**Hand-over after the visit to the grid operator**

They inspect power lines with crews on foot and with helicopters. They want a VTOL fixed-wing inspection drone: it takes off and lands vertically at an unmanned station, flies along the line beyond the pilot's sight, and photographs faults. They and their contractors would take 40 a year.

What they need:

- **Flight:** 2.3 h in cruise with the camera alone, on 430 W or less. Range 200 km.
- **Payload:** 3 kg, camera and its gimbal included. Other payloads hang under the belly on four M4 screws on a 50 mm square, and need power and a network link.
- **Camera view:** from straight down to 20 degrees above the horizon ahead.
- **Take-off mass:** 17 kg at most with full payload. Their safety rules ask for vertical thrust of at least 1.4 times that weight.
- **Strength:** 4 g in gusts with full payload, and a landing at 1 m/s on a flat pad.
- **Size:** the station's doors pass a span of 2.8 m and a length of 1.6 m, with propellers in any position.
- **Transport:** it comes apart with hand tools for an estate car. No piece may be longer than 1.1 m.
- **Charging:** the station charges at 44.4 V nominal and up to 10 A, through two contacts under the belly, 96 mm apart across the flight direction. Crews must also be able to swap the battery in the field.
- **Weather:** rain, and -20 to +40 °C.

Crews work near the aircraft on the ground, so it must be possible to make it safe from outside before anyone reaches for a propeller.

How it is built, from what and by whom is open.

**Design reasoning**

**What the flight asks for**

Cruise at 430 W for 2.3 h takes 989 Wh. With 100 Wh for take-off and landing and a tenth left in the pack, I need about 1,200 Wh: twelve lithium-ion cells in series, 44.4 V × 27 Ah = 1,199 Wh, 4.55 kg.

The rated mass with the camera alone is 11.0 kg, which assumes laminated skins. With printed skins I estimate 13.1 kg with leads, and 15.7 kg with full payload. Drives and structure are sized for 15.7 kg, or 154 N.

**Lifting like a helicopter, cruising like a glider**

| Choice | Options | Decision |
|---|---|---|
| Flight | Rotors only; tilting rotors; separate lift rotors and pusher | Hover draws an estimated 59 A, which empties 27 Ah in 27 min, so rotors alone lose. Tilting puts a moving joint under each 60 N thrust, and a jam prevents landing. Separate drives win. |
| Cruise propeller | Nose; rear | In front it blocks the battery's way out and the camera's view. Rear. |
| Tail | On the pod; between the booms | The pusher needs the space behind the pod, and the booms are there already. Inverted V with a flat top. |
| Skins | Laminated; printed | Laminating saves about 2 kg but needs a mould for each skin. At 40 a year I print, with ribs, lugs and servo bays in the same piece. |

Span is 2,500 mm. At the station's 2,800 mm each outer panel would grow from 997 to 1,147 mm with its tubes, too long for the car.

**Five propellers that must miss each other**

The booms are 790 mm apart. The 381 mm lift discs leave 409 mm between them, just over the 406 mm pusher. They turn 132 mm above its axis, where it reaches only √(203² - 132²) = 154 mm out, 50 mm short of them. In plan the front discs clear the wing's leading edge by 109 mm and the rear discs its trailing edge by 30 mm. The pusher clears the ground by 248 - 203 = 45 mm.

**Drives**

- **Lift:** 154 / 4 = 38.5 N a rotor in hover, at an estimated 0.87 N m, or 0.87 × 17 / 15.7 = 0.94 at the 17 kg limit. A 16 mm stator is rated 0.88, so I take one of 20 mm: 0.88 × 20 / 16 = 1.1 N m, for 47 g more a motor. At 60 N each, thrust is 240 / 154 = 1.56 times the weight. The outrunners drive directly, each on two ball bearings.
- **Pusher:** 22 m/s takes about 22 / 0.305 = 72 turns a second, so 430 W is about 0.95 N m. The motor is rated 1.5.
- **Control surfaces:** the full dynamic pressure at 22 m/s, 296 Pa, spread over an aileron gives 296 × 0.019 m² × 0.0175 m = 0.10 N m, and over a ruddervator 0.14. The servos give 0.3 continuously. Arm and horn are both 16 mm, so servo and surface turn alike.

**Carrying wing and boom loads in tubes**

The printed shells give shape; carbon tubes carry the bending. The centre spars are 20 × 16 and 10 × 8. The panels' tubes, 15.9 × 12 and 7.9 × 6, slide 150 and 130 mm into them, so one enters before the other. One screw locks each panel.

I estimate 14.9 N m at 1 g where the panel's tube leaves the centre. At 4 g that is 59,600 / 267 mm³ = 223 MPa. Between the wing bolts, 28.8 N m gives 115,200 / 464 = 248 MPa at 4 g, the worst place.

Each boom is 24.95 × 22. A 60 N rotor 243 mm ahead of the sleeve stresses it to 14,580 / 603 = 24 MPa. One sleeve crosses both spars and puts the boom's moments on them. A shoulder bolt sets each boom upright and a collar clamps it.

Nylon shrinks more than carbon, so each panel's shell is bonded to its tubes only at the root.

**Pieces and processes**

| Pieces | Material | Process | What it asks |
|---|---|---|---|
| Skins, pod, mounts, control surfaces, feet, brackets | PA12 | Nylon powder printing | Ways out for powder; 0.8 mm wing skin on ribs |
| Spars, booms | Carbon tube | Bought; sliding lengths ground | Straight runs |
| Sleeves; collars | Aluminium 6061-T6 | Turned and milled; milled | Slits for clamping |
| Motor plates, firewall, trays for avionics and camera, horns | Aluminium 6061-T6 | Laser-cut | Flat shapes |
| Legs | Aluminium 5052-H32 tube, 14 × 2 | Bent | 45 mm radius |
| Battery tray; servo covers | PC; ASA | Milled; laser-cut | Flat shapes |
| Hinge wires, pushrods | Stainless 304 | Cut; rods threaded | 2 mm wire |
| Charging contacts | Brass C360, nickelled | Turned | - |
| Antenna mast, pusher washer | Aluminium 6061-T6 | Turned | Round shapes |
| Power board | FR4, six layers | Board shop | 250 A terminals |

Motors, controllers, servos, propellers, gimbal, camera, autopilot and plugs are bought.

**Current, leads and a safe aircraft on the ground**

All five motors at full power draw about 225 A for seconds; battery socket and main plug are rated 250 A. Pulling the main plug cuts every drive. Before that, a button in the left wing tip inhibits the motors, and its lamp shows it; its lead takes the three pins that the servo leaves free in the wing plug. Leads run through the wing into the booms. Each boom joint has a plug keyed at its own angle, so a boom seats in one place only. Under the wing the leads lie in loops, on which it lifts 100 mm for a hand to reach the plugs.

**Building and servicing**

Motor mounts are bonded to the booms; motors go in from above and controllers from below. Wing panels and tail are bonded on their tubes. The pod takes its gear, then avionics, battery and nose, then the wing, booms, tail and panels. Propellers come last. To swap the battery, four screws free the nose and the pack slides out on its tray.

**Verdicts**

| Target | Verdict |
|---|---|
| Span 2.8 m, length 1.6 m | Met: 2.50 and 1.44 m |
| Comes apart with hand tools, longest piece 1.1 m | Met: screws and bolts; 997 mm, a wing panel |
| Take-off mass 17 kg | To be weighed: an estimated 15.7 kg, or about 16.2 with the larger pack, which leaves 0.8 kg for thicker leg brackets, the longer nose and any heater for the pack |
| Thrust 1.4 times weight | 1.56 by calculation, or 240 / 167 = 1.44 at the 17 kg limit; to be tested |
| 2.3 h on 430 W | Missed by about a minute: (1,199 × 0.9 - 100) / 430 = 2.28 h; power to be tested |
| Range 200 km | Missed: 2.28 h × 79 km/h = 180 km. For this and the 2.3 h the pack needs at least (200 / 79 × 430 + 100) / 0.9 / 44.4 = 29.7 Ah, which brings take-off to about 16.2 kg. The 218 mm pack grows by 218 × 2.7 / 27 = 22 mm, for which its bay has no room: the nose must be longer and the balance worked out again |
| Payload 3 kg, its screws, power and network | Screws, power and network met: four M4 inserts on a 50 mm square, 44.4 V behind a 3 A fuse, and Ethernet; the hatch under 120 N, 3 kg at 4 g, to be tested |
| Camera view | Met: 90 down to 30 up, with the lens's axis clear of the pitot probe up to 27 |
| 4 g | To be tested: with a factor of 1.5, 372 MPa, or 372 × 17 / 15.7 = 403 at 17 kg, against the 450 I assume for the tube |
| Landing at 1 m/s | Missed: an estimated 375 N on a front leg and brackets that yield near 400, where a factor of 1.5 asks 563, or 563 × 17 / 15.7 = 610 at 17 kg. Legs with a 1 mm wall would yield near 470; with 2 mm they reach 470 × 199 / 124 = 754. The brackets need thicker walls, which also stiffen them and raise the load, so the two have to be worked out together, then tested with the legs |
| Charging and battery swap | Met: contacts 96 mm apart, 10 A port; four screws give access to the pack |
| Rain | Foam seals and drains; to be tested |
| -20 to +40 °C | A panel shrinks 715 × 0.0001 × 40 = 2.9 mm of the 3.5 allowed. The centre wing and tail are bonded to their tubes throughout; to be tested. Lithium-ion cells must not be charged below 0 °C and give less in the cold: the pack needs a heater, which isn't in the model yet, or a heated station, which is to be asked of the buyer |
| Made safe from outside | Met: the main plug's grip on the left flank is 153 mm in plan from a lift disc, so the arming button with its lamp is in the left wing tip, 627 mm from the nearest disc, and is used before the plug |
| Flight beyond the pilot's sight | LTE modem and 868 MHz backup radio; their reach along the line is to be tested, and the flight permit obtained |
| 40 a year | Not shown: no piece that we make needs a mould, but the hours for printing and assembly must be worked out against one aircraft in nine days |

**Limits, and what stays open**

- At 17 kg the lift motors hover on 0.94 / 1.1 = 85% of rated torque, but 60 N takes 0.87 × 60 / 38.5 = 1.36 N m, so hard climbs and gusts run above the rating and must be short; how long the windings bear it must be measured before release.
- With four rotors, losing one ends controlled hover. The flight controller holds take-off until station or crew reports the pad clear, to a distance still to be worked out. Without that report on its return, the aircraft turns to a second pad, which must be found, kept clear of people and near enough to reach on the tenth left in the pack. The buyer has yet to agree to this.
- At 15.7 kg and 22 m/s the wing needs a lift coefficient of 154 / (296 × 0.53) = 0.98, so a loaded aircraft must cruise faster, at a speed I still have to work out.
- Hinge wires are bonded in, so a damaged control surface is changed with its panel.

To the buyer: the model that follows doesn't have the thicker leg brackets or the larger pack with its longer nose yet. Nor does it have a heater for the pack, which it needs unless the station is heated. We release no aircraft before these are in, the pack's heating, the loaded cruising speed, the pad's clear distance and the second pad are settled and the open tests are passed.

design.py (build123d, millimetres) builds the pieces and their assembly, and ends with product, the parts list, where each made piece names the folder of its shop programs. Its other words: bodies: what moves as one, the first standing still; joins: how the copies of a body hold; joints: a tree, each at 0 in the pose drawn; holds_by: the pair that keeps a setting, or hand, or load; loops: pins that close a linkage; cables: drawn only; order: each copy with the way it comes from, and how far; show: about six seconds of the product at work; comes_out: pulls right out; in_place: wound, tied or threaded where it sits; carries: the load of its use; yearly: how many are made in a year; spec: the ratings, loads, sizes and flows of such a product; drives: what moves each axis; tools: tool points with their payload; balances: it walks, flies, swims or balances. Part 1 of 5:

FILE: design.py
import math
from bisect import bisect
from functools import cache
from itertools import accumulate, pairwise

from build123d import *

# Lift-plus-cruise inspection aircraft. x runs to the right wing tip, y to the nose, z up.

# ---- Layout
SPAN = 2500
SIDES = (1, -1)  # right, left
SPAR_Y, WING_Z = -90, 327  # the main spar's axis; the booms lie at the same height
BOOM_X = 395
FRONT_ROTOR_Y, REAR_ROTOR_Y = 275, -475
PUSHER_Z = 248
GLUE = 0.4  # bond line, on a diameter
GAP = 0.3  # room round what drops into a printed piece
WASHER = (9, 4.3, 0.8)  # ISO 7089 M4
CLEAR = {3: 3.4, 4: 4.5, 6.35: 6.8}  # clearance holes
INSERT_LENGTH = {3: 4, 4: 6}
GRIP = 4  # of the M3 screws through printed covers
TIP_SHARE, RELIEF = 0.8, (2, 0.78)  # a turned thread's tip, as a share of its diameter; its relief's width, and its share
TAPPING_D, TAPPING_LENGTH, TAPPING_PILOT, TAPPING_CLEAR = 2.2, 6.5, 1.7, 2.4

# ---- Wing, in its own frame: the origin is the middle of the main spar
ROOT_CHORD, TAPER = 255, 0.062
ROOT_NOSE, SWEEP = 80, 0.036
WING_THICK, WING_CAMBER, INCIDENCE = 0.12, 0.02, 2.5
SKIN, RIB, END_RIB, TRAILING_EDGE = 0.8, 1.2, 2, 1.2
SOLID_EDGE = 9  # the wing is solid so far ahead of its trailing edge
STRINGERS, STRINGER_DEPTH = [(25, 1), (-22, 1), (-44, 1), (-40, -1)], 8  # y, and under the upper or over the lower skin, which they keep from buckling
GROWTH = 3.5  # a panel's shell is bonded to its spars at the root alone, and may shrink so far along them in the cold
BOOM_RIB_WIDTH, RIDGE_R = 40, 15.8
CENTRE_END, PANEL_ROOT = BOOM_X - BOOM_RIB_WIDTH / 2, BOOM_X + BOOM_RIB_WIDTH / 2  # the centre wing is bonded from halves that fit the printer
PANEL_JOINT = 760  # panel and aileron are bonded from two lengths that fit the printer
TIP_ROOT = SPAN / 2 - 120
TIP_ROWS = [(0, 0, 0, 0), (30, 3, 0, 2), (60, 14, 1, 9), (85, 36, 3, 20), (105, 72, 5, 32), (115, 110, 7, 40), (120, 148, 10, 45)]  # out, nose back, tail forward, up
CENTRE_RIBS, INNER_RIBS, OUTER_RIBS = (160, 267), (497, 578, 670), (835, 935, 1035)
SPARS = [(0, 0, 20, 16, 12), (-80, -3.6, 10, 8, 6)]  # y, z, the centre tube, its bore that takes the panel's tube, that tube's bore
JOINERS, SOCKET_DEPTH, SLIDE = (150, 130), 10, 0.1  # how far a panel's tubes slide into the centre's, one after the other; depth of blind seats; play of the joiners
JOINER_CONE, JOINER_SPIGOT, JOINER_CHAMFER = 12, 8, 0.3
WING_BOLT_X, WING_BOLT_YS, WING_BOLT_Z, WING_BOLT_HOLE, BOLT_RIB = 55, (62, -140), -11, 6, 6
WING_WASHER = (9, 4.3, 1.6)  # thick enough to bridge the wide hole
WING_FOOT_Z, WING_FOOT_D, WING_FOOT_CHAMFER, WING_FOOT_FLOAT = -20, 14, 1, 1.2  # one foot locates the wing, one clocks it, and the rear pair floats
POWER_ENTRY, SIGNAL_ENTRY = (64, 11), (43.5, 16)  # x and width of the openings where the leads come up from the pod
FRONT_LANE, SERVO_LANE, REAR_LANE = (30, 0.5), (-55, -2.3), (-100, -5.3)  # y and z of the cable ways along the span
LOCK_X, LOCK_Y, TONGUE = PANEL_ROOT + 10, -28, (18, 14, -7, 4)  # the tongue's length, width, bottom and top
WING_PLUG, WING_PLUG_X = (12, 22, 8), PANEL_ROOT + 7  # plug and socket are alike in size, and meet here
GUARD, GUARD_WALL, CONDUIT = (24, 11, 11), 1.2, (10, 8, WING_PLUG_X - WING_PLUG[0] - CENTRE_END)  # these keep the leads off the wing sleeve's edges

# ---- Control surfaces. A linkage's frame lies on the servo's shaft, with the arm down and the hinge behind
AILERON_ROOT, AILERON_Y, AILERON_Z = 580, -118, -6.6
AILERON_LUGS, AILERON_HORN_X, AILERON_ROD = (670, 835, 1000), 812, 80
RUDDER_Y, RUDDER_LUGS, RUDDER_HORN_X, RUDDER_ROD, RUDDER_TILT = -104, (100, 300), 128, 44, 2
FLAP_SKIN, FLAP_GAP, COVE_GAP, COVE_LIP, LUG_WIDTH, LUG_R = 0.9, 1.5, 0.6, 3.5, 6, 3.1
LUG_PLAY, HINGE_BUSH_D = 1.2, 3.5  # the lug beside the horn locates a surface; at the others it may grow so far each way
WIRE_D, WIRE_HOLE, PIVOT_HOLE = 2, 2.4, 2.03  # the hinge wires are bonded in, so a surface is changed with its panel; bushes, horns and clevises are reamed
ARM, ARM_THICK = 16, 2  # servo arm and horn are alike, so the surface turns as far as the servo
HORN_OUTLINE = [(3, 2.8), (3, -ARM - 3), (-2.5, -ARM - 3), (-20, -4.5), (-20, -1.5), (-3, 2.8)]
SERVO_X, SERVO_Y, SERVO_THICK = (-38, -3), (-23, 7), 10  # a wing servo of 30 x 10 x 35
SERVO_LUGS, SERVO_LUG_THICK = [(-12, 11.5), (-12, -27.5)], 1.6
COVER_SIZE, COVER_MIDDLE, COVER_Z, COVER_THICK, COVER_SCREW_X = (60, 50), (-17, -8), -5.9, 1, 26.5
CLEVIS_LENGTH, CLEVIS_FORK, CLEVIS_WIDTH, ROD_THREAD = 14, 7, 5, 10
PIN_HEAD, PIN_GRIP, PIN_LENGTH, PIN_CLIP = (3.5, 0.8), CLEVIS_WIDTH + 0.1, 6.5, (1.5, 4, 0.4)  # the clip is DIN 6799: groove, outside, thickness

# ---- Tail, in the frame of the right panel: the origin is the leading edge on the boom's axis, x runs up the slope
TAIL_NOSE_Y, TAIL_CHORD, TAIL_THICK = -812, 155, 0.11
TAIL_SLOPE, TAIL_TOP_HALF = 45, 100
TAIL_LENGTH = (BOOM_X - TAIL_TOP_HALF) / math.cos(math.radians(TAIL_SLOPE))
TAIL_RISE = TAIL_LENGTH * math.sin(math.radians(TAIL_SLOPE))
TAIL_PANEL, TAIL_RIBS = (32, 398), (100, 215, 300)
TAIL_SPAR_Y, TAIL_SPAR_D, TAIL_SPAR_BORE, TAIL_SOCKET = -26, 8, 6, 18
TAIL_LANES, TAIL_SLOT = (-38.5, -34.5), (-58, 52, 8)  # the ways of the servo's and the beacon's lead, and the ribs' opening: middle, length, height
ROOT_FAIRING = [(-50, 16), (-95, 14.5), (-135, 10), (-153, 5), (-159, 1.5)]  # y, radius
BEACON_Y, BEACON_Z, BEACON_STEM = -54, 9.5, 8

# ---- Booms, in lengths that plug into sleeves, and the motor mounts
BOOM_D, BOOM_BORE, BOOM_PLAY = 25, 22, 0.05
NACELLE_R = 16.5
FRONT_FACE_Y, REAR_FACE_Y, TAIL_FACE_Y = 0, -283, -777  # where the sleeves leave the wing and the tail
SLEEVE_D, SLEEVE_BORE, SLEEVE_SEAT, SLEEVE_FLANGE, SLEEVE_DEPTH = 28, 24, 40, (31, 1.5), 55
WING_NECK, TAIL_NECK, SLIT, SLIT_LENGTH, LEAD_IN = 32, 50, 2, 22, 0.4
WING_SLEEVE_ENDS = (REAR_FACE_Y - SPAR_Y - WING_NECK, FRONT_FACE_Y - SPAR_Y + WING_NECK)
BOOM_PLUG, BOOM_SOCKET, BOOM_PLUG_NOSE = 10, 12, (15, 6, 6)  # lengths; the nose's diameter, length and keying flat
BOOM_KEYS = (0, 30, 60, 90, 120, 150)  # each joint's plug is keyed at its own angle, so a boom seats in one place only
CROSS_BOLT_DEPTH, CROSS_HOLE, CROSS_BUSH, CROSS_BUSH_HOLE = 26, 4, (6, 24), 6.1  # a fitted bolt sets each boom upright and keeps it in
CROSS_SHOULDER, CROSS_HEAD, CROSS_THREAD = 3.97, (7, 3), (3, 6)
COLLAR_BORE = SLEEVE_D + BOOM_PLAY
COLLAR_D, COLLAR_WIDTH, EAR_HALF, EAR_TOP, EAR_SCREW, EAR_FILLET = 32, 12, 6, 23.5, 19.5, 2.2
REAR_MOUNT_ROWS = [(-96, 14.5, -14.5, 14.5, 2), (-70, 17, -16, 15.5, 2.2), (-35, 23.5, -21, 15.5, (3.5, 3)), (0, 25, -24, 15.5, (6, 4)), (35, 23.5, -23, 15.5, (3.5, 3)), (58, 17.5, -18, 15.5, 2.2),
                   (75, 14.5, -14.5, 14.5, 2)]
FRONT_MOUNT_ROWS = [(-88, 14.5, -14.5, 14.5, 2), (-66, 17, -17, 15.5, 2.2), (-35, 23.5, -23, 15.5, (3.5, 3)), (0, 25, -24, 15.5, (6, 4)), (16, 25, -23, 15.5, (6, 4)), (54, 24.5, -22, 15.5, (5, 3.5))]
MOUNT_DOME, MOUNT_WALL, MOUNT_SEAT, MOUNT_PILLAR, MOUNT_WEB = 26, 1.2, 18, 9, 4  # a mount is bonded to its boom at its ends and in a cradle under the motor
MOUNT_LEDGE, MOUNT_NOTCH = 2, (39, 14)  # the ledges under the motor plate, and the phase leads' way through them
MOTOR_PLATE, MOTOR_PLATE_R, MOTOR_PLATE_SCREWS, MOTOR_PLATE_Z = (42, 54, 2.5), 4, (30, 46), 13
MOTOR_Z = MOTOR_PLATE_Z + MOTOR_PLATE[2]

# ---- A lift drive, in its own frame: the origin is on the boom's axis under the motor, y runs toward the wing
LIFT_ESC, LIFT_ESC_X, LIFT_ESC_TOP, LIFT_ESC_EAR = (22, 38, 10), -8, -14, 2
LIFT_ESC_Z = LIFT_ESC_TOP - LIFT_ESC[2] / 2
SUPPLY_PLUG, SUPPLY_PLUG_X, PHASE_PLUG, PLUG_NOSE = (11, 7, 12), -3, (11, 7, 5.5), (9, 5, 5)  # width, height, length
BOOM_SLOT, BOOM_SLOT_Y = (16, 13), 43  # where the controller's leads leave the boom

# ---- Outrunners: can and its steel wall, stator and its length, base, screw and its circle, bearing (bore, inner ring, outside), circlip (groove, outside, thickness), leads and their slot, propeller seat
LIFT_MOTOR = dict(can=46, wall=1.7, stator=40, stack=20, base=3.5, screw=3, circle=25, bearing=(5, 6.9, 11), clip=(4, 9, 0.7), leads=17, slot=(10, 3.6), seat=34)
CRUISE_MOTOR = dict(can=50, wall=2.4, stator=41, stack=30, base=6, screw=4, circle=30, bearing=(6, 8.9, 15), clip=(5, 11, 0.7), leads=18, slot=(14, 6), seat=50)
SLOTS, POLES, AIR_GAP, BEARING_WIDTH, LOWER_BEARING_Z, BEARING_PRESS = 12, 14, 0.4, 5, 2, 0.006
TOOTH, MAGNET_SPACE = 3, 2.4  # a stator tooth's width, and the room between two magnets
SHAFT_PLAY, SHAFT_CHAMFER = 0.008, 0.4  # the bearings are pressed into the base; the ground shaft (g6) slides into them, and its circlip keeps it
TUBE_SHOULDER, SPACER_PLAY, SPACER_COLLAR = 0.7, (0.1, 0.4), 2  # the step under the outer rings; the spacer's play on the shaft and in the tube, and its collar's width

# ---- Propellers: share of the radius, chord
LIFT_PROP_D, LIFT_PITCH, LIFT_HUB, PROP_SCREWS, PROP_THREAD, PROP_PILOT, PROP_PLATE = 381, 140, (22, 6), 12, 4.5, 4, (20, 1.5)
PUSHER_D, PUSHER_PITCH, PUSHER_HUB, PUSHER_STUD, PUSHER_WASHER = 406, 305, (28, 14), (8, 30), (26, 8.2, 5)
WASHER_CONE = (4, 1.5)
LIFT_BLADE = [(0.04, 13), (0.12, 20), (0.25, 35), (0.4, 39), (0.6, 33), (0.8, 24), (0.94, 15), (1, 6)]
PUSHER_BLADE = [(0.04, 19), (0.14, 22), (0.28, 27), (0.45, 30), (0.65, 27), (0.82, 21), (0.95, 14), (1, 7)]
ROTOR_ANGLES, PUSHER_ANGLE = (102, 98, 55, 126), 21

# ---- Pod, in the aircraft's frame: y, half width, belly, back, fullness above and below
POD_ROWS = [(-470, 36, 214, 284, (3.5, 3.5)), (-380, 64, 201, 305, (6.5, 3.2)), (-265, 87, 187, 313, (8, 3.2)), (-120, 96, 177, 322, (6, 3.2)), (-10, 96, 173, 327, (3.8, 3.2)),
            (320, 93, 173, 326, (3, 3.1))]
POD_END, POD_NOSE, NOSE_DOME = POD_ROWS[0][0], POD_ROWS[-1][0], 240  # the last row is rounded off over this length
POD_WALL, LIP_DEPTH, LIP_LENGTH, RING_DEPTH, FRAME = 1.1, 3.2, 12, 9, 2
NOSE_JOINT, POD_JOINT = 170, -130  # lap joints; the second is bonded
BATTERY_FRAME_Y, REAR_FRAME_Y, RING_Y = -10, -224, 90
SADDLE_Z, SADDLE_OPENING, SADDLE_RAMP = 310, (141, -212, -45), [(-55, 310), (-30, 313), (-14, 317), (-6, 324)]  # the deck under the wing, which rises under its nose
SADDLE_RIM, SADDLE_RIM_Z = 7.5, 306.5
WING_SEAL, DECK_SEAL = (1.8, 4, 4, 2.4), (-3, 3, 3, 2)  # foam strips: inner edge from the outline, width, free thickness, depth of the groove
SCOOP_Y, SCOOP_FRONT, SCOOP_REAR, SCOOP_FLOOR = (-207, -293), (238, 272), (228, 290), (88, 66)  # ends; heights there; distance of the ramp from the pod's middle there
SCOOP_INLET, SCOOP_INLET_Z = (36, 10), 248  # it blows under the main socket
SCOOP_FLANGE, SCOOP_FLANGE_R, SCOOP_FLANGE_THICK = (-182, 237), 26, 0.6  # y and z of the middle of its round front
VENT, VENT_Y, VENT_PITCH, DRAIN_D, DRAIN_YS = (46, 8), -422, 14, 4, (120, 60, -3, -21, -155, -240, -345)  # the cooling air's way out, and the rain's
DECK_HATCH, DECK_OPENING, DECK_Z = [(60, -278), (38, -400)], [(41, -286), (28, -382)], 296
PAYLOAD_HATCH, PAYLOAD_OPENING, PAYLOAD_Z, LEDGE = [(45, -32), (45, -118)], [(38, -39), (38, -111)], 184, 3.5
PAYLOAD_Y, PAYLOAD_FACE, PAYLOAD_PAD, PAYLOAD_HOLES, PAYLOAD_SCREWS = -75, 172, 66, (50, 50), (74, 70)  # a payload is screwed to a flat pad with four M4 inserts
PAYLOAD_RIB_Z, PAYLOAD_SOCKET_AT, PAYLOAD_SOCKET = 195, (24, -156, 177), (12, 20)
MAST_Y, MAST_FOOT, MAST_HEIGHT, MAST_BOSS = -364, 308, 19, 8
MAST_DISC, MAST_STEM, MAST_FILLET, MAST_THREAD, MAST_BORE = (36, 2.5), 12, 3, (8, 14), 3.5
GNSS_PUCK, WHIP_Y, RADIO, RADIO_Z = (58, 12), -292, (30, 18, 8), 304
MAIN_PLUG_AT, MAIN_PLUG = (-68.5, -308, 287), (20, 16, 30)
MAIN_SHOULDER, MAIN_KEY = (12, 2), (10, 14)  # the socket's step, its length and depth; the key's grip and blade
BUTTON_AT, BUTTON, BUTTON_PAD = (TIP_ROOT + 14, -56.5, 9.8), (8, 14), 5  # the arming button is in the left wing tip, far from the blades; its place is given in the wing's frame, mirrored, and its pad's height
FIREWALL, FIREWALL_R, FIREWALL_SCREWS, FIREWALL_OPENING = (66, 62, 3), 14, (45, 42), 46
PITOT_LENGTH, PITOT_D, PITOT_BASE = 65, 4, 6

# ---- Landing gear
LEG_YS, LEG_PADS = (18, -315), (171, 189)  # front and rear: the legs' plane, and the height of the flat that they are screwed to
FOOT_X, KNEE_Z, LEG_LEAN, LEG_D, LEG_WALL, LEG_BEND_R = 155, 68, 40, 14, 2, 45
LEG_BOTTOM, LEG_REACH, LEG_SOCKET, LEG_SOCKET_D = 29, 110, 34, 22  # LEG_REACH runs from the knee to the top end
BRACKET_OVAL, BRACKET_DEPTH, BRACKET_WALL, BRACKET_END, GUSSET = (54, 30), 26, 2.5, 8, 4
BRACKET_SCREW_X, BRACKET_GRIP, BRACKET_PILLAR, LEG_PAD_WIDTH = 26, 24, 11, 28
BRACKET_WEB = (6, 30)  # ties each screw pillar to the oval's wall, and leaves the powder a way round its ends
FLOOR_RIB, FLOOR_RIB_FLANGE, FLOOR_RIB_TOPS = 3, (10, 2), (204, 208)
KEEL_X, FLANK_RIB, FLANK_RIB_TOP, AERIAL_BOSS = 21, 6, 255, (16, 34)  # keels take the legs' drag to the frames, and the rear floor rib runs on up the flanks
FOOT_PAD, FOOT_D, FOOT_TOP, AERIAL_X, AERIAL = (30, 18), 21, 50, 29, (13, 35)

# ---- Inside the pod
BATTERY, BATTERY_Z = (130, 218, 84), 210  # twelve pouch cells in their wrap
BATTERY_TRAY, STRAP_YS, STRAP, STRAP_SLOT = (142, 200, 3), (30, 150), (20, 1), (8, 28)
RAIL_X, RAIL_PLAY, RAIL_WALL, RAIL_FLARE, RAIL_GUSSET_YS = BATTERY[0] / 2 + STRAP[1] + 1, 0.5, 2, (2, 12), (55, RING_Y, 128, 160)
BATTERY_PAD, BATTERY_PAD_Z, BATTERY_PAD_SQUEEZE = (36, 4, 24), 226, 1.1  # foam in the nose takes up the pack's length and keeps it in its socket
BATTERY_STOP = BATTERY_FRAME_Y + BATTERY[1] + BATTERY_PAD[1] - BATTERY_PAD_SQUEEZE
BATTERY_SOCKET, BATTERY_PLUG, BATTERY_SOCKET_Z = (64, 20, 24), (56, 12, 16), 226
BATTERY_SOCKET_AT = (0, BATTERY_FRAME_Y - BATTERY_SOCKET[1] / 2, BATTERY_SOCKET_Z)
NOSE_PLUG_AT = (30, NOSE_JOINT + LIP_LENGTH, 197)
BATTERY_WINDOWS, BATTERY_WINDOW_YS, BATTERY_WINDOW_X, BATTERY_WINDOW_R = (44, 38), (-72, -24, 24, 72), 27, 8
TRAY, TRAY_Y, TRAY_Z, TRAY_SCREWS = (136, 160, 2), -128, 240, (120, 136)
BOARD, BOARD_Y, BOARD_SCREWS, BOARD_HOLE, BOARD_R, STANDOFF = (110, 68, 2), -82, (98, 56), 3.2, 3, (4.2, 8)
BOARD_Z = TRAY_Z + STANDOFF[1]
BOARD_TOP = BOARD_Z + BOARD[2]
TERMINAL, TERMINAL_X, TERMINAL_Y, TERMINAL_THREAD = (13, 13, 8), 45, -88, (5, 7)  # plus on the left, minus on the right
TERMINAL_ROWS, TERMINAL_PITCH, TERMINAL_PIN, TERMINAL_HOLE = 5, 2.54, (1.3, 3), 1.5
CABLE_LUG, CABLE_LUG_BARREL = (11, 2), (9.5, 10, 24, 4)  # the ring's diameter and thickness; the barrel's diameter, its ends and its height
CRUISE_SOCKET, LIFT_SOCKET_X, LIFT_SOCKET_YS, XT60_PITCH = (30, -82), 13, (-54, -109), 7.2
CONVERTER_SOCKET, PAYLOAD_OUTLET, SENSE_SOCKET = (4.5, -97), (37, -54), (-15.5, -63.5)
AUTOPILOT_Y, AUTOPILOT, CUBE, DAMPER_SPACING, DAMPER = -142, (64, 44, 12), (38, 38, 22), (74, 28), (8, 10)
COMPUTER, COMPUTER_SCREWS, COMPUTER_BOSS = (84, 56, 18), (40, 34), 3
CONVERTER, CONVERTER_X, CONVERTER_Y = (45, 24, 12), 28, -190
CRUISE_ESC, CRUISE_ESC_Y, CRUISE_ESC_Z = (31, 67, 12), -346, 210
RANGER_Y, RANGER_Z, RANGER, GROMMET = -185, 180, (22, 24), (4, 6.5, 9.5)
CONTACT_X, CONTACT_Y, CONTACT_Z, CONTACT_BOSS, CONTACT_HEAD, CONTACT_EDGE, CONTACT_STUD = 48, -190, 182, 10, (16, 3), 1, (4, 21)
CAMERA_Y, CAMERA_Z, CAMERA, WELL_D, WELL_TOP = 256, 181, (52, 44), 80, 238
CAMERA_PLATE, CAMERA_DAMPERS, GIMBAL_SCREWS, GIMBAL_BASE, PAN_SHAFT = (76, 2), (54, 38), 24, (36, 12), (12, 6)
CAMERA_BODY, CAMERA_BACK, CAMERA_GRIP, LENS_D, CAMERA_THREAD = (28, 28, 30), 14, 3, 24, 6.35  # the camera's socket is 1/4-20 UNC
CAMERA_PLATE_Z = WELL_TOP - DAMPER[1] - CAMERA_PLATE[1]
GIMBAL_Z = CAMERA_PLATE_Z - GIMBAL_BASE[1]
YOKE_TOP, YOKE_HALF = GIMBAL_Z - 0.5 - CAMERA_Z, CAMERA[1] / 2 + 12.5


# ---- Places
def facing(point, way=(0, 0, 1)):
    return Plane(point, z_dir=way).location


def below(seats, depth):
    return [at * Pos(0, 0, -depth) for at in seats]


def corners(spacing, middle=(0, 0)):
    return [(middle[0] + i * spacing[0] / 2, middle[1] + j * spacing[1] / 2) for i in SIDES for j in SIDES]


def motor_screws(motor):
    return corners((motor["circle"] / math.sqrt(2),) * 2)


def pair(at, flip="x"):
    """A place on the right and its mirror image on the left, for a piece that is symmetric along its own axis flip."""
    plane = Plane(at)
    origin, x, z = (Vector(-v.X, v.Y, v.Z) for v in (plane.origin, plane.x_dir, plane.z_dir))
    return [at, Plane(origin, -x if flip == "x" else x, -z if flip == "z" else z).location]


def pairs(places, flip="x"):
    return [at for place in places for at in pair(place, flip)]


def on_leg(along):
    """x and z of the right leg's axis, so far above the knee."""
    return FOOT_X - along * math.sin(math.radians(LEG_LEAN)), KNEE_Z + along * math.cos(math.radians(LEG_LEAN))


UP, DOWN, FORWARD, AFT = (0, 0, 1), (0, 0, -1), (0, 1, 0), (0, -1, 0)
WING = Pos(0, SPAR_Y, WING_Z)
TAIL = Pos(BOOM_X, TAIL_NOSE_Y, WING_Z) * Rot(0, TAIL_SLOPE - 180, 0)
BRIDGE = Pos(0, TAIL_NOSE_Y, WING_Z + TAIL_RISE)
AILERON_HINGE, RUDDER_HINGE = Pos(0, AILERON_Y, AILERON_Z), Pos(0, RUDDER_Y, 0)
AILERON_LINKAGE = AILERON_HINGE * Pos(AILERON_HORN_X, AILERON_ROD, 0)
RUDDER_LINKAGE = RUDDER_HINGE * Pos(RUDDER_HORN_X, 0, 0) * Rot(0, 180, 0) * Rot(-RUDDER_TILT, 0, 0) * Pos(0, RUDDER_ROD, 0)
LINKAGES = [(WING * AILERON_LINKAGE, AILERON_ROD), (TAIL * RUDDER_LINKAGE, RUDDER_ROD)]
HORN = Plane.YZ.location
SERVO_SEATS = [facing((x, y, -SERVO_LUG_THICK / 2), DOWN) for x, y in SERVO_LUGS]
COVER_SEATS = [facing((COVER_MIDDLE[0] + side * COVER_SCREW_X, COVER_MIDDLE[1], COVER_Z - COVER_THICK / 2), DOWN) for side in SIDES]
LOCK_SEAT = Pos(LOCK_X, LOCK_Y, TONGUE[3] + GRIP)
WING_BOLT_SEATS = [Pos(WING_BOLT_X, y, WING_BOLT_Z) for y in WING_BOLT_YS]
WING_BOLTS = pairs(WING * at for at in WING_BOLT_SEATS)

MOUNTS = [Pos(side * BOOM_X, y, WING_Z) for y in (FRONT_ROTOR_Y, REAR_ROTOR_Y) for side in SIDES]
HALF_TURN = Rot(0, 0, 180)
LIFT_DRIVES = [at * HALF_TURN for at in MOUNTS[:2]] + MOUNTS[2:]
LIFT_BASES = [at * Pos(0, 0, MOTOR_Z) for at in LIFT_DRIVES]
LIFT_ROTORS = [at * Rot(0, 0, angle) for at, angle in zip(LIFT_BASES, ROTOR_ANGLES)]
LIFT_HANDS = (1, -1, -1, 1)  # diagonal rotors turn the same way
PLATE_SEATS = [Pos(x, y, MOTOR_Z) for x, y in corners(MOTOR_PLATE_SCREWS)]
CONTROLLER_SEATS = [facing((x, y, LIFT_ESC_TOP - LIFT_ESC_EAR), DOWN) for x, y in corners(MOTOR_PLATE_SCREWS)[2:]]
MOUNT_INSERTS = below(PLATE_SEATS, MOTOR_PLATE[2]) + below(CONTROLLER_SEATS, LIFT_ESC_EAR)
SUPPLY_SEAT = Plane((SUPPLY_PLUG_X, LIFT_ESC[1] / 2, LIFT_ESC_Z), (1, 0, 0), FORWARD).location
PHASE_SEAT = Plane((LIFT_ESC_X + LIFT_ESC[0] / 2, 0, LIFT_ESC_Z), FORWARD, (1, 0, 0)).location
SLEEVES = [Plane((side * BOOM_X, y, WING_Z), (way, 0, 0), (0, way, 0)).location for y, way in ((FRONT_FACE_Y, 1), (REAR_FACE_Y, -1), (TAIL_FACE_Y, 1)) for side in SIDES]
MOUTHS = [at * Pos(0, 0, neck) for at, neck in zip(SLEEVES, [WING_NECK] * 4 + [TAIL_NECK] * 2)]
COLLARS, BOOM_STOPS = below(MOUTHS, COLLAR_WIDTH + 1), below(MOUTHS, SLEEVE_DEPTH)  # the collars' ears hang down, clear of the blades
BOOM_PLUGS = [at * Rot(0, 0, angle) for at, angle in zip(BOOM_STOPS, BOOM_KEYS)]
FRONT_STOP, REAR_STOP, TAIL_STOP = (at.position.Y for at in BOOM_STOPS[::2])
BOOM_ENDS = [(FRONT_STOP, FRONT_ROTOR_Y + MOTOR_PLATE[1] / 2), (TAIL_STOP, REAR_STOP)]  # the rear boom is one tube from the wing to the tail
CROSS_YS = [at.position.Y for at in below(MOUTHS[::2], CROSS_BOLT_DEPTH)]
CROSS_BOLTS = pairs(facing((BOOM_X + SLEEVE_D / 2, y, WING_Z), (1, 0, 0)) for y in CROSS_YS)

CRUISE_BASE = Plane((0, POD_END - FIREWALL[2], PUSHER_Z), (-1, 0, 0), AFT).location
CRUISE_ROTOR = CRUISE_BASE * Rot(0, 0, PUSHER_ANGLE)
FIREWALL_SEATS = [CRUISE_BASE * Pos(x, y) for x, y in corners(FIREWALL_SCREWS)]
NOSE_SEATS = [facing((x, NOSE_JOINT + LIP_LENGTH / 2, z), way) for x, z, way in ((83, PUSHER_Z, (1, 0, 0)), (-83, PUSHER_Z, (-1, 0, 0)), (0, 317.5, UP), (0, 181.5, DOWN))]
DECK_SEATS = [Pos(x, y, DECK_Z + GRIP) for x, y in ((50, -290), (-50, -290), (27, -391), (-27, -391))]
PAYLOAD_SEATS = [facing((x, y, PAYLOAD_Z - GRIP), DOWN) for x, y in corners(PAYLOAD_SCREWS, (0, PAYLOAD_Y))]
PAYLOAD_POINTS = [facing((x, y, PAYLOAD_FACE), DOWN) for x, y in corners(PAYLOAD_HOLES, (0, PAYLOAD_Y))]
PAYLOAD_SOCKET_SEAT, BUTTON_SEAT = facing(PAYLOAD_SOCKET_AT, DOWN), Pos(*BUTTON_AT)
BRACKET_SEATS = [facing((side * BRACKET_SCREW_X, y, z - BRACKET_GRIP), DOWN) for y, z in zip(LEG_YS, LEG_PADS) for side in SIDES]
LEGS = [Pos(side * FOOT_X, y, 0) * Rot(0, 0, 90 - 90 * side) for y in LEG_YS for side in SIDES]
TRAY_TOP = TRAY_Z + TRAY[2]
TRAY_SEATS = [Pos(x, y, TRAY_TOP) for x, y in corners(TRAY_SCREWS, (0, TRAY_Y))]
AUTOPILOT_Z = TRAY_TOP + DAMPER[1]
CAMERA_MOUNTS = [facing((x, y, WELL_TOP), DOWN) for x, y in corners(CAMERA_DAMPERS, (0, CAMERA_Y))]
AUTOPILOT_MOUNTS = [Pos(x, y, TRAY_TOP) for x, y in corners(DAMPER_SPACING, (0, AUTOPILOT_Y))]
NOSE_PLUG = Pos(*NOSE_PLUG_AT) * Rot(0, 0, 90)
CONTACTS = [facing((side * CONTACT_X, CONTACT_Y, CONTACT_Z), DOWN) for side in SIDES]


# ---- Plain solids
def block(x0, x1, y0, y1, z0, z1):
    return Solid.make_box(abs(x1 - x0), abs(y1 - y0), abs(z1 - z0), Plane((min(x0, x1), min(y0, y1), min(z0, z1))))


def centred(size, at, grow=0):
    return block(*(c + way * (s / 2 + grow) for c, s in zip(at, size) for way in SIDES))


def slab(y0, y1):
    return block(-200, 200, y0, y1, 100, 400)


def peg(d, z0, z1, at=Location()):
    return at * Solid.make_cylinder(d / 2, z1 - z0, Plane((0, 0, z0)))


def spanwise(d, x0, x1, y=0, z=0):
    return Solid.make_cylinder(d / 2, x1 - x0, Plane((x0, y, z), z_dir=(1, 0, 0)))


def slotted(length, height, x0, x1, y, z=0):
    """An opening with round ends through the ribs."""
    with BuildPart() as p:
        with BuildSketch(Plane.YZ.offset(x0)), Locations((y, z)):
            SlotOverall(length, height)
        extrude(amount=x1 - x0)
    return p.part


def turned(*profile):
    """A solid about z through points (radius, z)."""
    with BuildPart() as p:
        with BuildSketch(Plane.XZ):
            Polygon(*profile, align=None)
        revolve(axis=Axis.Z)
    return p.part


def nacelle(rows, x=0):
    """A round body along y through rows (y, radius)."""
    return Pos(x, 0, 0) * Rot(-90, 0, 0) * turned((0, rows[0][0]), *((r, y) for y, r in rows), (0, rows[-1][0]))


def bore_for(d, depth, at):
    """A blind seat for a bonded tube, with a lead-in."""
    r = (d + GLUE) / 2
    return at * turned((0, 1), (r + 0.5, 1), (r + 0.5, 0), (r, -0.5), (r, -depth), (0, -depth))


def insert_holes(places, d=3):
    return [peg(d + 1, -INSERT_LENGTH[d] - 2.5, 0, at) for at in places]


def screw_holes(seats, grip, d=3):
    return [hole for at in seats for hole in (peg(CLEAR[d], -grip - 1, 1, at), peg(2 * d + 0.5, 0, 25, at))]


def bays(start, ribs, end):
    """The rooms between the end ribs and the ribs of a printed section."""
    edges = [start + END_RIB, *(x + way * RIB / 2 for x in ribs for way in (-1, 1)), end - END_RIB]
    return list(zip(edges[::2], edges[1::2]))


# ---- Smooth bodies
def outline(y, half, z0, z1, above, below, mid):
    """A rounded outline across y. Fullness 2 is an ellipse, 6 nearly square."""
    edges = []
    for high, power in ((z1 - mid, above), (z0 - mid, below)):
        turns = [k * math.pi / 400 for k in range(401)]
        fine = [Vector(half * math.copysign(abs(math.cos(t)) ** (2 / power), math.cos(t)), y, mid + high * (math.sin(t) ** (2 / power) if 0 < k < 400 else 0)) for k, t in enumerate(turns)]
        run = [0, *accumulate((b - a).length for a, b in pairwise(fine))]
        spots = [(bisect(run, s := run[-1] * k / 12) - 1, s) for k in range(1, 12)]
        points = [fine[0], *(fine[i] + (fine[i + 1] - fine[i]) * ((s - run[i]) / (run[i + 1] - run[i])) for i, s in spots), fine[-1]]
        ways = [Vector(0, 0, math.copysign(run[-1] / 12, way * high)) for way in (1, -1)]
        edges.append(Edge.make_spline(points, ways, parameters=list(range(13)), scale=False))
    return Wire(edges)


def evened(rows, count):
    """Rows at even steps, on curves that pass through the given ones and never overshoot them."""
    steps = [math.hypot(b[0] - a[0], max(abs(v - u) for u, v in zip(a[1:4], b[1:4]))) for a, b in pairwise(rows)]
    rates = [[(v - u) / h for u, v in zip(a, b)] for (a, b), h in zip(pairwise(rows), steps)]
    slopes = [rates[0], *([2 * p * q / (p + q) if p * q > 0 else 0 for p, q in zip(a, b)] for a, b in pairwise(rates)), rates[-1]]
    out = []
    for i in range(count):
        s, k = i * sum(steps) / (count - 1), 0
        while k < len(steps) - 1 and s > steps[k]:
            s, k = s - steps[k], k + 1
        t, h = s / steps[k], steps[k]
        out.append([(1 + 2 * t) * (1 - t) ** 2 * a + t * (1 - t) ** 2 * h * p + t * t * (3 - 2 * t) * b + t * t * (t - 1) * h * q for a, b, p, q in zip(rows[k], rows[k + 1], slopes[k], slopes[k + 1])])
    return out


def streamlined(rows, mid, dome=0, inset=0, count=20):
    """A smooth solid along y through rows (y, half width, bottom, top, fullness), widest at the height mid. dome rounds its front; inset gives the room inside a wall."""
    rows = [(*r[:4], *(r[4] if isinstance(r[4], tuple) else (r[4], r[4]))) for r in rows]
    near = [(rows[max(k - 1, 0)], rows[min(k + 1, len(rows) - 1)]) for k in range(len(rows))]
    walls = [[inset * math.hypot(1, (b[i] - a[i]) / (b[0] - a[0])) for i in (1, 2, 3)] for a, b in near]
    rows = [(r[0], r[1] - w[0], r[2] + w[1], r[3] - w[2], *r[4:]) for r, w in zip(rows, walls)]
    if dome:
        y, half, z0, z1, *full = rows.pop()
        rows += [(y - dome + (dome - inset) * math.sqrt(1 - f * f), half * f, mid + (z0 - mid) * f, mid + (z1 - mid) * f, *(2 + (n - 2) * f for n in full)) for f in (1, 0.93, 0.8, 0.6, 0.4, 0.2, 0.08)]
    return Solid.make_loft([outline(*r, mid) for r in evened(rows, count)])


@cache
def pod_body(inset=0):
    return streamlined(POD_ROWS, PUSHER_Z, NOSE_DOME, inset, 36)


# ---- Aerofoils
def half_thickness(u, chord, thick):
    """NACA four-digit thickness at u behind the nose, with a blunt trailing edge."""
    f = u / chord
    return 5 * thick * chord * (0.2969 * math.sqrt(f) - 0.126 * f - 0.3516 * f ** 2 + 0.2843 * f ** 3 - 0.1036 * f ** 4) + f * TRAILING_EDGE / 2


def camber(u, chord, share=WING_CAMBER):
    f = u / chord
    return share * chord * (1 - ((f - 0.4) / (0.4 if f < 0.4 else 0.6)) ** 2)


def aerofoil(chord, thick, middle, place, inset=0, length=None):
    """The outline of an aerofoil. middle(u) is its mean line and place(u, v) puts it in space; inset and length give the room inside the skin."""
    length = length or chord
    top, bottom = [], []
    for k in range(1, 15):
        u = length * (1 - math.cos(k * math.pi / 28))
        t = half_thickness(u, chord, thick)
        lean = math.atan((t - half_thickness(0.99 * u, chord, thick)) / (0.01 * u))
        u, t = max(u + inset * math.sin(lean) * (k < 14), inset + u / 2), max(t - inset * math.cos(lean), t / 3)
        top.append(place(u, middle(u) + t))
        bottom.append(place(u, middle(u) - t))
    curve = Edge.make_spline([*top[::-1], place(inset, middle(inset)), *bottom], parameters=list(range(29)))
    return Wire([curve, Edge.make_line(bottom[-1], top[-1])])


def wing_nose(x):
    return ROOT_NOSE - SWEEP * x


def wing_chord(x):
    return ROOT_CHORD - TAPER * x


def wing_middle(x, y):
    """Height of the wing's mean line."""
    return camber(wing_nose(x) - y, wing_chord(x)) - camber(wing_nose(x), wing_chord(x)) + y * math.tan(math.radians(INCIDENCE))


def wing_half(x, y):
    return half_thickness(wing_nose(x) - y, wing_chord(x), WING_THICK)


def wing_skin(x, y, way):
    return wing_middle(x, y) + way * wing_half(x, y)


def wing_section(x, inset=0, back=None):
    nose = wing_nose(x)
    return aerofoil(wing_chord(x), WING_THICK, lambda u: wing_middle(x, nose - u), lambda u, v: Vector(x, nose - u, v), inset, back and nose - back)


def wing_body(x0, x1, inset=0, back=None):
    return Solid.make_loft([wing_section(x, inset, back) for x in (x0, x1)], ruled=True)


def tip_body(rows, inset=0):
    """The tip sweeps back and turns up."""
    sections = []
    for out, back, forward, up in rows:
        nose, chord = wing_nose(TIP_ROOT) - back, wing_chord(TIP_ROOT) - back - forward
        sections.append(aerofoil(chord, WING_THICK, lambda u: wing_middle(TIP_ROOT, nose - u) + up, lambda u, v: Vector(TIP_ROOT + out, nose - u, v), inset, chord * 0.85 if inset else None))
    return Solid.make_loft(sections)


def tail_section(place, inset=0, length=None):
    return aerofoil(TAIL_CHORD, TAIL_THICK, lambda u: 0, place, inset, length)


def tail_body(x0, x1, inset=0, length=None):
    return Solid.extrude(Face(tail_section(lambda u, v: Vector(x0, -u, v), inset, length)), (x1 - x0, 0, 0))


def bridge_body(down, inset=0, length=None):
    """The tail's flat top, mitred to a stub that runs down each slope."""
    c, s, mitre = math.cos(math.radians(TAIL_SLOPE)), math.sin(math.radians(TAIL_SLOPE)), math.tan(math.radians(TAIL_SLOPE / 2))
    stubs = [tail_section(lambda u, v: Vector(side * (TAIL_TOP_HALF + down * c + v * s), -u, v * c - down * s), inset, length) for side in SIDES]
    corners = [tail_section(lambda u, v: Vector(side * (TAIL_TOP_HALF + v * mitre), -u, v), inset, length) for side in SIDES]
    return Solid.make_loft([stubs[0], *corners, stubs[1]], ruled=True)


def flap_body(ends, inset=0):
    """A control surface about its hinge line: a round nose and flat flanks. ends: x, nose radius, y and z of the trailing edge."""
    sections = []
    for x, r, y, z in ends:
        share = (r - inset - TRAILING_EDGE / 2) / (r - TRAILING_EDGE / 2)
        top, bottom, rear = Vector(x, 0, r - inset), Vector(x, 0, inset - r), [Vector(x, y * share, z * share + way * TRAILING_EDGE / 2) for way in (-1, 1)]
        sections.append(Wire([Edge.make_three_point_arc(top, (x, r - inset, 0), bottom), *(Edge.make_line(a, b) for a, b in pairwise([bottom, *rear, top]))]))
    return Solid.make_loft(sections, ruled=True)


def aileron_ends(*xs):
    return [(x, wing_half(x, AILERON_Y), wing_nose(x) - wing_chord(x) - AILERON_Y, wing_middle(x, wing_nose(x) - wing_chord(x)) - AILERON_Z) for x in xs]


def rudder_ends(*xs):
    return [(x, half_thickness(-RUDDER_Y, TAIL_CHORD, TAIL_THICK), -TAIL_CHORD - RUDDER_Y, 0) for x in xs]


def blade(diameter, pitch, rows, root_thick, hand):
    """One twisted blade along x. hand 1 lifts along z when it turns anticlockwise."""
    sections = []
    for k, (share, chord) in enumerate(rows):
        r = share * diameter / 2
        twist = math.atan(pitch / (2 * math.pi * max(r, 0.24 * diameter / 2))) * min(k / 2, 1)
        thick = max(root_thick * (1 - share) ** 2.5 / chord, 0.09)
        c, s = math.cos(twist), math.sin(twist)
        sections.append(aerofoil(chord, thick, lambda u: camber(u, chord, 0.015 * min(k, 2)), lambda u, v: Vector(r, hand * ((0.45 * chord - u) * c - v * s), (0.45 * chord - u) * s + v * c)))
    return Solid.make_loft(sections)


# ---- Hinges and servo bays, alike in wing and tail
def cove(ends):
    """The room that a control surface swings in."""
    (x0, r0, *_), (x1, r1, *_) = ends
    return Solid.make_loft([Wire.make_circle(r + COVE_GAP, Plane((x, 0, 0), z_dir=(1, 0, 0))) for x, r in ((x0, r0), (x1, r1))]) + block(x0, x1, -70, COVE_LIP, -20, 20)


def hinge_lug(x):
    """A lug with the seat of its bush."""
    x0, x1 = x - LUG_WIDTH / 2, x + LUG_WIDTH / 2
    return spanwise(2 * LUG_R, x0, x1) + block(x0, x1, 0, 10, -LUG_R, LUG_R) - spanwise(HINGE_BUSH_D + GLUE, x0, x1)


def servo_frame():
    return centred((COVER_SIZE[0] + 4, COVER_SIZE[1] + 4, 11), (*COVER_MIDDLE, -3.3)) + centred((10, COVER_SIZE[1] + 4, 12), (SERVO_LUGS[0][0], COVER_MIDDLE[1], 1.4))


def servo_bay(rod):
    """What is cut for the servo, its lugs, its cover, their screws and the swing of the horn."""
    ledge = COVER_Z + COVER_THICK / 2
    return [centred((*COVER_SIZE, 6), (*COVER_MIDDLE, ledge - 3 - GAP), GAP),
            centred((COVER_SIZE[0] - 14, COVER_SIZE[1] - 2, 8), (*COVER_MIDDLE, SERVO_LUG_THICK / 2 - 4)),
            block(SERVO_X[0] - 2, 6, SERVO_Y[0] - GAP, SERVO_Y[1] + GAP, -5, SERVO_THICK / 2 + GAP),
            block(SERVO_X[0] - 14, SERVO_X[0], -20, -12, -2.5, 3),
            block(-2, 2, -rod, 10 - rod, -10, -1),
            *(peg(TAPPING_PILOT, -TAPPING_LENGTH - 0.6, 0, at) for at in SERVO_SEATS + COVER_SEATS)]


def flap(ends, x0, x1, lugs, horn=None, socket=False):
    """A hollow control surface about its hinge wire, with ribs at the hinge lugs and at the slot for its horn."""
    notches = [(x, LUG_WIDTH / 2 + (GAP if horn and x == lugs[0] else LUG_PLAY)) for x in lugs]
    ribs = sorted([(x, half + END_RIB) for x, half in notches] + ([(horn.position.X, 3)] if horn else []))
    edges = [x0 - 1 if socket else x0 + END_RIB, *(x + way * half for x, half in ribs for way in (-1, 1)), x1 - END_RIB]
    with BuildPart() as p:
        add(flap_body(ends(x0, x1)))
        add([flap_body(ends(a, b), FLAP_SKIN) for a, b in zip(edges[::2], edges[1::2])], mode=Mode.SUBTRACT)
        add([block(x - half, x + half, -LUG_R - 1, 10, -10, 10) for x, half in notches], mode=Mode.SUBTRACT)
        add(spanwise(WIRE_HOLE, x0 - 1, x1 + 1), mode=Mode.SUBTRACT)
        add(slotted(6, 4, x0 - 1, x1 - END_RIB - 1, -8, ends(x1)[0][3] / ends(x1)[0][2] * -8), mode=Mode.SUBTRACT)  # lets the powder out
        if horn:
            with BuildSketch(Plane(horn * HORN)):
                Polygon((8, HORN_OUTLINE[0][1]), (8, -12), (HORN_OUTLINE[4][0] - GLUE, -12), (HORN_OUTLINE[4][0] - GLUE, HORN_OUTLINE[4][1]), *HORN_OUTLINE[4:], align=None)
            extrude(amount=(ARM_THICK + GLUE) / 2, both=True, mode=Mode.SUBTRACT)
    return p.part


# ---- Wing
def spar_holes(x0, x1, centre=False):
    return [spanwise((d if centre else bore - SLIDE) + GLUE, x0, x1, y, z) for y, z, d, bore, _ in SPARS]


def servo_lane(x0, x1):
    return slotted(18, 12, x0, x1, *SERVO_LANE)


def centre_lanes(x0, x1):
    return [slotted(20, 10, x0, x1, *FRONT_LANE), servo_lane(x0, x1), slotted(22, 8, x0, x1, *REAR_LANE)]


def panel_lane(x0, x1):
    return slotted(44, 11, x0, x1, SERVO_LANE[0] + 10, SERVO_LANE[1])


def plug_pocket(at):
    """Room for a flat plug and its socket, which meet at this place."""
    return at * centred((2 * WING_PLUG[0], *WING_PLUG[1:]), (0, 0, 0), GLUE / 2)


def spar_webs(spars, centre=False):
    """Strips under both skins that lie along these spars."""
    return [block(0, SPAN, y - RIB / 2, y + RIB / 2, z + way * ((d if centre else bore) / 2 + GLUE), way * 30) for y, z, d, bore, _ in spars for way in SIDES]


def stringer(y, way):
    root, end = ((x, wing_skin(x, y, way) - way * (SKIN + STRINGER_DEPTH)) for x in (0, PANEL_JOINT))
    with BuildPart() as p:
        with BuildSketch(Plane.XZ.offset(-y)):
            Polygon(root, end, (PANEL_JOINT, way * 30), (0, way * 30), align=None)
        extrude(amount=SKIN / 2, both=True)
    return p.part


def stiffeners(centre=False):
    return spar_webs(SPARS, centre) + [stringer(y, way) for y, way in STRINGERS]


def wing_rooms(start, ribs, end, solid):
    return [wing_body(a, b, SKIN, wing_nose(b) - wing_chord(b) + SOLID_EDGE if b < AILERON_ROOT else AILERON_Y + 8) - solid for a, b in bays(start, ribs, end)]


@cache
def make_right_centre_wing():
    bolt_rib = centred((BOLT_RIB, 2 * ROOT_CHORD, 60), (WING_BOLT_X, 0, 0))
    r, z, c = WING_FOOT_D / 2, WING_FOOT_Z - WING_BOLT_Z, WING_FOOT_CHAMFER
    pillar = turned((0, z), (r - c, z), (r, z + c), (r, 30), (0, 30))
    with BuildPart() as p:
        add(wing_body(0, CENTRE_END))
        add(wing_rooms(0, CENTRE_RIBS, CENTRE_END, [*stiffeners(centre=True), bolt_rib]), mode=Mode.SUBTRACT)
        for y, at in zip(WING_BOLT_YS, WING_BOLT_SEATS):  # pillars from the upper skin to the feet that stand in the pod
            add(at * pillar & (wing_body(30, 80, SKIN / 2) + block(30, 80, y - 10, y + 10, -30, wing_middle(WING_BOLT_X, y))))
        add([hole for at in WING_BOLT_SEATS for hole in (peg(WING_BOLT_HOLE, z - 1, 1, at), peg(WING_WASHER[0] + 2, 0, 35, at))], mode=Mode.SUBTRACT)
        add(spar_holes(-1, CENTRE_END + 1, centre=True), mode=Mode.SUBTRACT)
        add(centre_lanes(-1, CENTRE_END + 1), mode=Mode.SUBTRACT)
        for (x, width), (y, level), length in ((POWER_ENTRY, FRONT_LANE, 16), (POWER_ENTRY, REAR_LANE, 16), (SIGNAL_ENTRY, FRONT_LANE, 22), (SIGNAL_ENTRY, SERVO_LANE, 14), (SIGNAL_ENTRY, REAR_LANE, 24)):
            with BuildSketch(Plane.XY.offset(level)), Locations((x, y)):
                RectangleRounded(width, length, 3)
            extrude(amount=-20, mode=Mode.SUBTRACT)
    return p.part


def make_left_centre_wing():
    return mirror(make_right_centre_wing(), Plane.YZ)

@cache
def make_right_boom_rib():
    front, rear = FRONT_FACE_Y - SPAR_Y, REAR_FACE_Y - SPAR_Y
    length, width, bottom, top = TONGUE
    with BuildPart() as p:
        add([wing_body(CENTRE_END, PANEL_ROOT), nacelle([(front, RIDGE_R), (rear, RIDGE_R)], BOOM_X)])
        with BuildSketch(Plane.XZ.offset(-LOCK_Y)):  # the tongue that the panel's lock screw holds, with a lead-in
            Polygon((PANEL_ROOT - 1, top), (PANEL_ROOT - 1, bottom), (PANEL_ROOT + length - 1.5, bottom), (PANEL_ROOT + length, bottom + 1), (PANEL_ROOT + length, top - 1), (PANEL_ROOT + length - 1.5, top), align=None)
        extrude(amount=width / 2, both=True)
        add(bore_for(SLEEVE_D, front - rear + 1, facing((BOOM_X, front, 0), FORWARD)), mode=Mode.SUBTRACT)
        add(spar_holes(CENTRE_END - 1, PANEL_ROOT + 1, centre=True), mode=Mode.SUBTRACT)
        add([slotted(GUARD[0] + GLUE, GUARD[1] + GLUE, CENTRE_END - 1, BOOM_X, *lane) for lane in (FRONT_LANE, REAR_LANE)], mode=Mode.SUBTRACT)
        add([spanwise(CONDUIT[0] + GLUE, CENTRE_END - 1, PANEL_ROOT + 1, *SERVO_LANE), plug_pocket(Pos(WING_PLUG_X, *SERVO_LANE))], mode=Mode.SUBTRACT)
        add(insert_holes(below([LOCK_SEAT], GRIP)), mode=Mode.SUBTRACT)
    return p.part


def make_left_boom_rib():
    return mirror(make_right_boom_rib(), Plane.YZ)


@cache
def make_right_inner_wing_panel():
    length, width, bottom, top = TONGUE
    root_block = block(0, WING_PLUG_X + WING_PLUG[0] + 2, SERVO_LANE[0] - WING_PLUG[1] / 2 - 2, LOCK_Y + width / 2 + 2, -20, 20)
    with BuildPart() as p:
        add(wing_body(PANEL_ROOT, PANEL_JOINT))
        add(wing_rooms(PANEL_ROOT, INNER_RIBS, PANEL_JOINT, [*stiffeners(), root_block]), mode=Mode.SUBTRACT)
        add(AILERON_HINGE * cove(aileron_ends(AILERON_ROOT, PANEL_JOINT + 1)), mode=Mode.SUBTRACT)
        add(AILERON_HINGE * hinge_lug(AILERON_LUGS[0]))
        add(AILERON_HINGE * spanwise(7, AILERON_ROOT - SOCKET_DEPTH - 2, AILERON_ROOT - 1))
        add(AILERON_HINGE * spanwise(WIRE_D + GLUE, AILERON_ROOT - SOCKET_DEPTH, PANEL_JOINT), mode=Mode.SUBTRACT)
        add(block(PANEL_ROOT - 1, PANEL_ROOT + length + 1, LOCK_Y - width / 2 - GAP, LOCK_Y + width / 2 + GAP, bottom - 2 * GAP, top + GAP), mode=Mode.SUBTRACT)
        add(screw_holes([LOCK_SEAT], GRIP), mode=Mode.SUBTRACT)
        add([plug_pocket(Pos(WING_PLUG_X, *SERVO_LANE)), spanwise(7, PANEL_ROOT, WING_PLUG_X + 30, *SERVO_LANE)], mode=Mode.SUBTRACT)
        add([*spar_holes(PANEL_ROOT - 1, PANEL_JOINT + 1), servo_lane(PANEL_ROOT + 40, PANEL_JOINT + 1)], mode=Mode.SUBTRACT)
    return p.part


def make_left_inner_wing_panel():
    return mirror(make_right_inner_wing_panel(), Plane.YZ)


@cache
def make_right_outer_wing_panel():
    with BuildPart() as p:
        add(wing_body(PANEL_JOINT, TIP_ROOT))
        add(wing_rooms(PANEL_JOINT, OUTER_RIBS, TIP_ROOT, [*spar_webs(SPARS[:1]), AILERON_LINKAGE * servo_frame()]), mode=Mode.SUBTRACT)
        add(AILERON_HINGE * cove(aileron_ends(PANEL_JOINT - 1, TIP_ROOT + 1)), mode=Mode.SUBTRACT)
        add([AILERON_HINGE * hinge_lug(x) for x in AILERON_LUGS[1:]])
        add(AILERON_HINGE * spanwise(WIRE_D + GLUE, PANEL_JOINT, TIP_ROOT), mode=Mode.SUBTRACT)
        add([AILERON_LINKAGE * cut for cut in servo_bay(AILERON_ROD)], mode=Mode.SUBTRACT)
        add([*spar_holes(PANEL_JOINT - 1, TIP_ROOT + 1), panel_lane(OUTER_RIBS[0] - 2, TIP_ROOT + 1)], mode=Mode.SUBTRACT)
        add(servo_lane(PANEL_JOINT - 1, PANEL_JOINT + END_RIB + 0.5), mode=Mode.SUBTRACT)  # the arming button's lead passes over the servo
    return p.part


def make_left_outer_wing_panel():
    return mirror(make_right_outer_wing_panel(), Plane.YZ)


def wing_tip(button=False):
    end = TIP_ROOT + SOCKET_DEPTH + GROWTH
    room = tip_body([(out, back + out / 30, forward, up) for out, back, forward, up in TIP_ROWS[:-1]], 1.3 * SKIN)
    solid = [block(0, TIP_ROOT + END_RIB, -200, 100, -30, 30), AILERON_HINGE * spanwise(8, 0, end + 2), *(spanwise(bore + 5, 0, end + 2, y, z) for y, z, _, bore, _ in SPARS)]
    with BuildPart() as p:
        add(tip_body(TIP_ROWS))
        add(room - solid, mode=Mode.SUBTRACT)
        add([*spar_holes(TIP_ROOT - 1, end), panel_lane(TIP_ROOT - 1, TIP_ROOT + END_RIB + 1)], mode=Mode.SUBTRACT)
        add(AILERON_HINGE * spanwise(WIRE_D + GLUE, TIP_ROOT - 1, end), mode=Mode.SUBTRACT)
        if button:  # a raised pad with the arming button's seat
            add(peg(BUTTON[0] + 6, -BUTTON_PAD, 0, BUTTON_SEAT))
            add(peg(BUTTON[0] + GLUE, -BUTTON_PAD - 1, 1, BUTTON_SEAT), mode=Mode.SUBTRACT)
    return p.part


def make_right_wing_tip():
    return wing_tip()


def make_left_wing_tip():
    return mirror(wing_tip(button=True), Plane.YZ)


@cache
def make_right_inner_aileron():
    with BuildPart() as p:
        add(flap(aileron_ends, AILERON_ROOT + FLAP_GAP, PANEL_JOINT, AILERON_LUGS[:1]))
        add(flap_body(aileron_ends(PANEL_JOINT - 1, PANEL_JOINT + SOCKET_DEPTH), FLAP_SKIN + GLUE / 2))  # spigot into the outer length
        add([spanwise(WIRE_HOLE, PANEL_JOINT - 5, TIP_ROOT), slotted(6, 4, PANEL_JOINT - 5, TIP_ROOT, -8, -1)], mode=Mode.SUBTRACT)
    return p.part


def make_left_inner_aileron():
    return mirror(make_right_inner_aileron(), Plane.YZ)


@cache
def make_right_outer_aileron():
    return flap(aileron_ends, PANEL_JOINT, TIP_ROOT - FLAP_GAP, AILERON_LUGS[1:], Pos(AILERON_HORN_X, 0, 0), socket=True)


def make_left_outer_aileron():
    return mirror(make_right_outer_aileron(), Plane.YZ)


def joiner_nose(spar):
    """A cone that leads a panel's tube into the centre's."""
    d, spigot = spar[3] - SLIDE - 2 * JOINER_CHAMFER, spar[4] - GLUE
    with BuildPart() as p:
        add(turned((0, -JOINER_CONE), (d / 4, -JOINER_CONE), (d / 2, -1), (d / 2, 0), (spigot / 2, 0), (spigot / 2, JOINER_SPIGOT - 0.5), (spigot / 2 - 0.5, JOINER_SPIGOT), (0, JOINER_SPIGOT)))
    return p.part


def make_main_joiner_nose():
    return joiner_nose(SPARS[0])


def make_rear_joiner_nose():
    return joiner_nose(SPARS[1])


# ---- Tail
def tail_slot(x0, x1):
    return slotted(*TAIL_SLOT[1:], x0, x1, TAIL_SLOT[0])


def tail_pin_holes(x0, x1):
    """Seats of the spar and the hinge wire, for a panel from x0 to x1."""
    return [spanwise(TAIL_SPAR_D + GLUE, x0 - TAIL_SOCKET - 0.5, x1 + TAIL_SOCKET + 0.5, TAIL_SPAR_Y), spanwise(WIRE_D + GLUE, x0 - SOCKET_DEPTH, x1 + SOCKET_DEPTH + 0.5, RUDDER_Y)]


@cache
def make_right_tail_panel():
    x0, x1 = TAIL_PANEL
    with BuildPart() as p:
        add(tail_body(x0, x1))
        add([tail_body(a, b, SKIN, -RUDDER_Y - 8) - RUDDER_LINKAGE * servo_frame() for a, b in bays(x0, TAIL_RIBS, x1)], mode=Mode.SUBTRACT)
        add(RUDDER_HINGE * cove(rudder_ends(x0 - 1, x1 + 1)), mode=Mode.SUBTRACT)
        add([RUDDER_HINGE * hinge_lug(x) for x in RUDDER_LUGS])
        add([RUDDER_LINKAGE * cut for cut in servo_bay(RUDDER_ROD)], mode=Mode.SUBTRACT)
        add([*tail_pin_holes(x0, x1), tail_slot(x0 - 1, TAIL_RIBS[0] + 2), tail_slot(TAIL_RIBS[1] - 2, x1 + 1)], mode=Mode.SUBTRACT)
    return p.part


def make_left_tail_panel():
    return mirror(make_right_tail_panel(), Plane.XY)


@cache
def make_right_ruddervator():
    horn = RUDDER_HINGE.inverse() * RUDDER_LINKAGE * Pos(0, -RUDDER_ROD, 0)
    return flap(rudder_ends, TAIL_PANEL[0] + FLAP_GAP, TAIL_PANEL[1] - FLAP_GAP, RUDDER_LUGS, horn)


def make_left_ruddervator():
    return mirror(make_right_ruddervator(), Plane.XY)
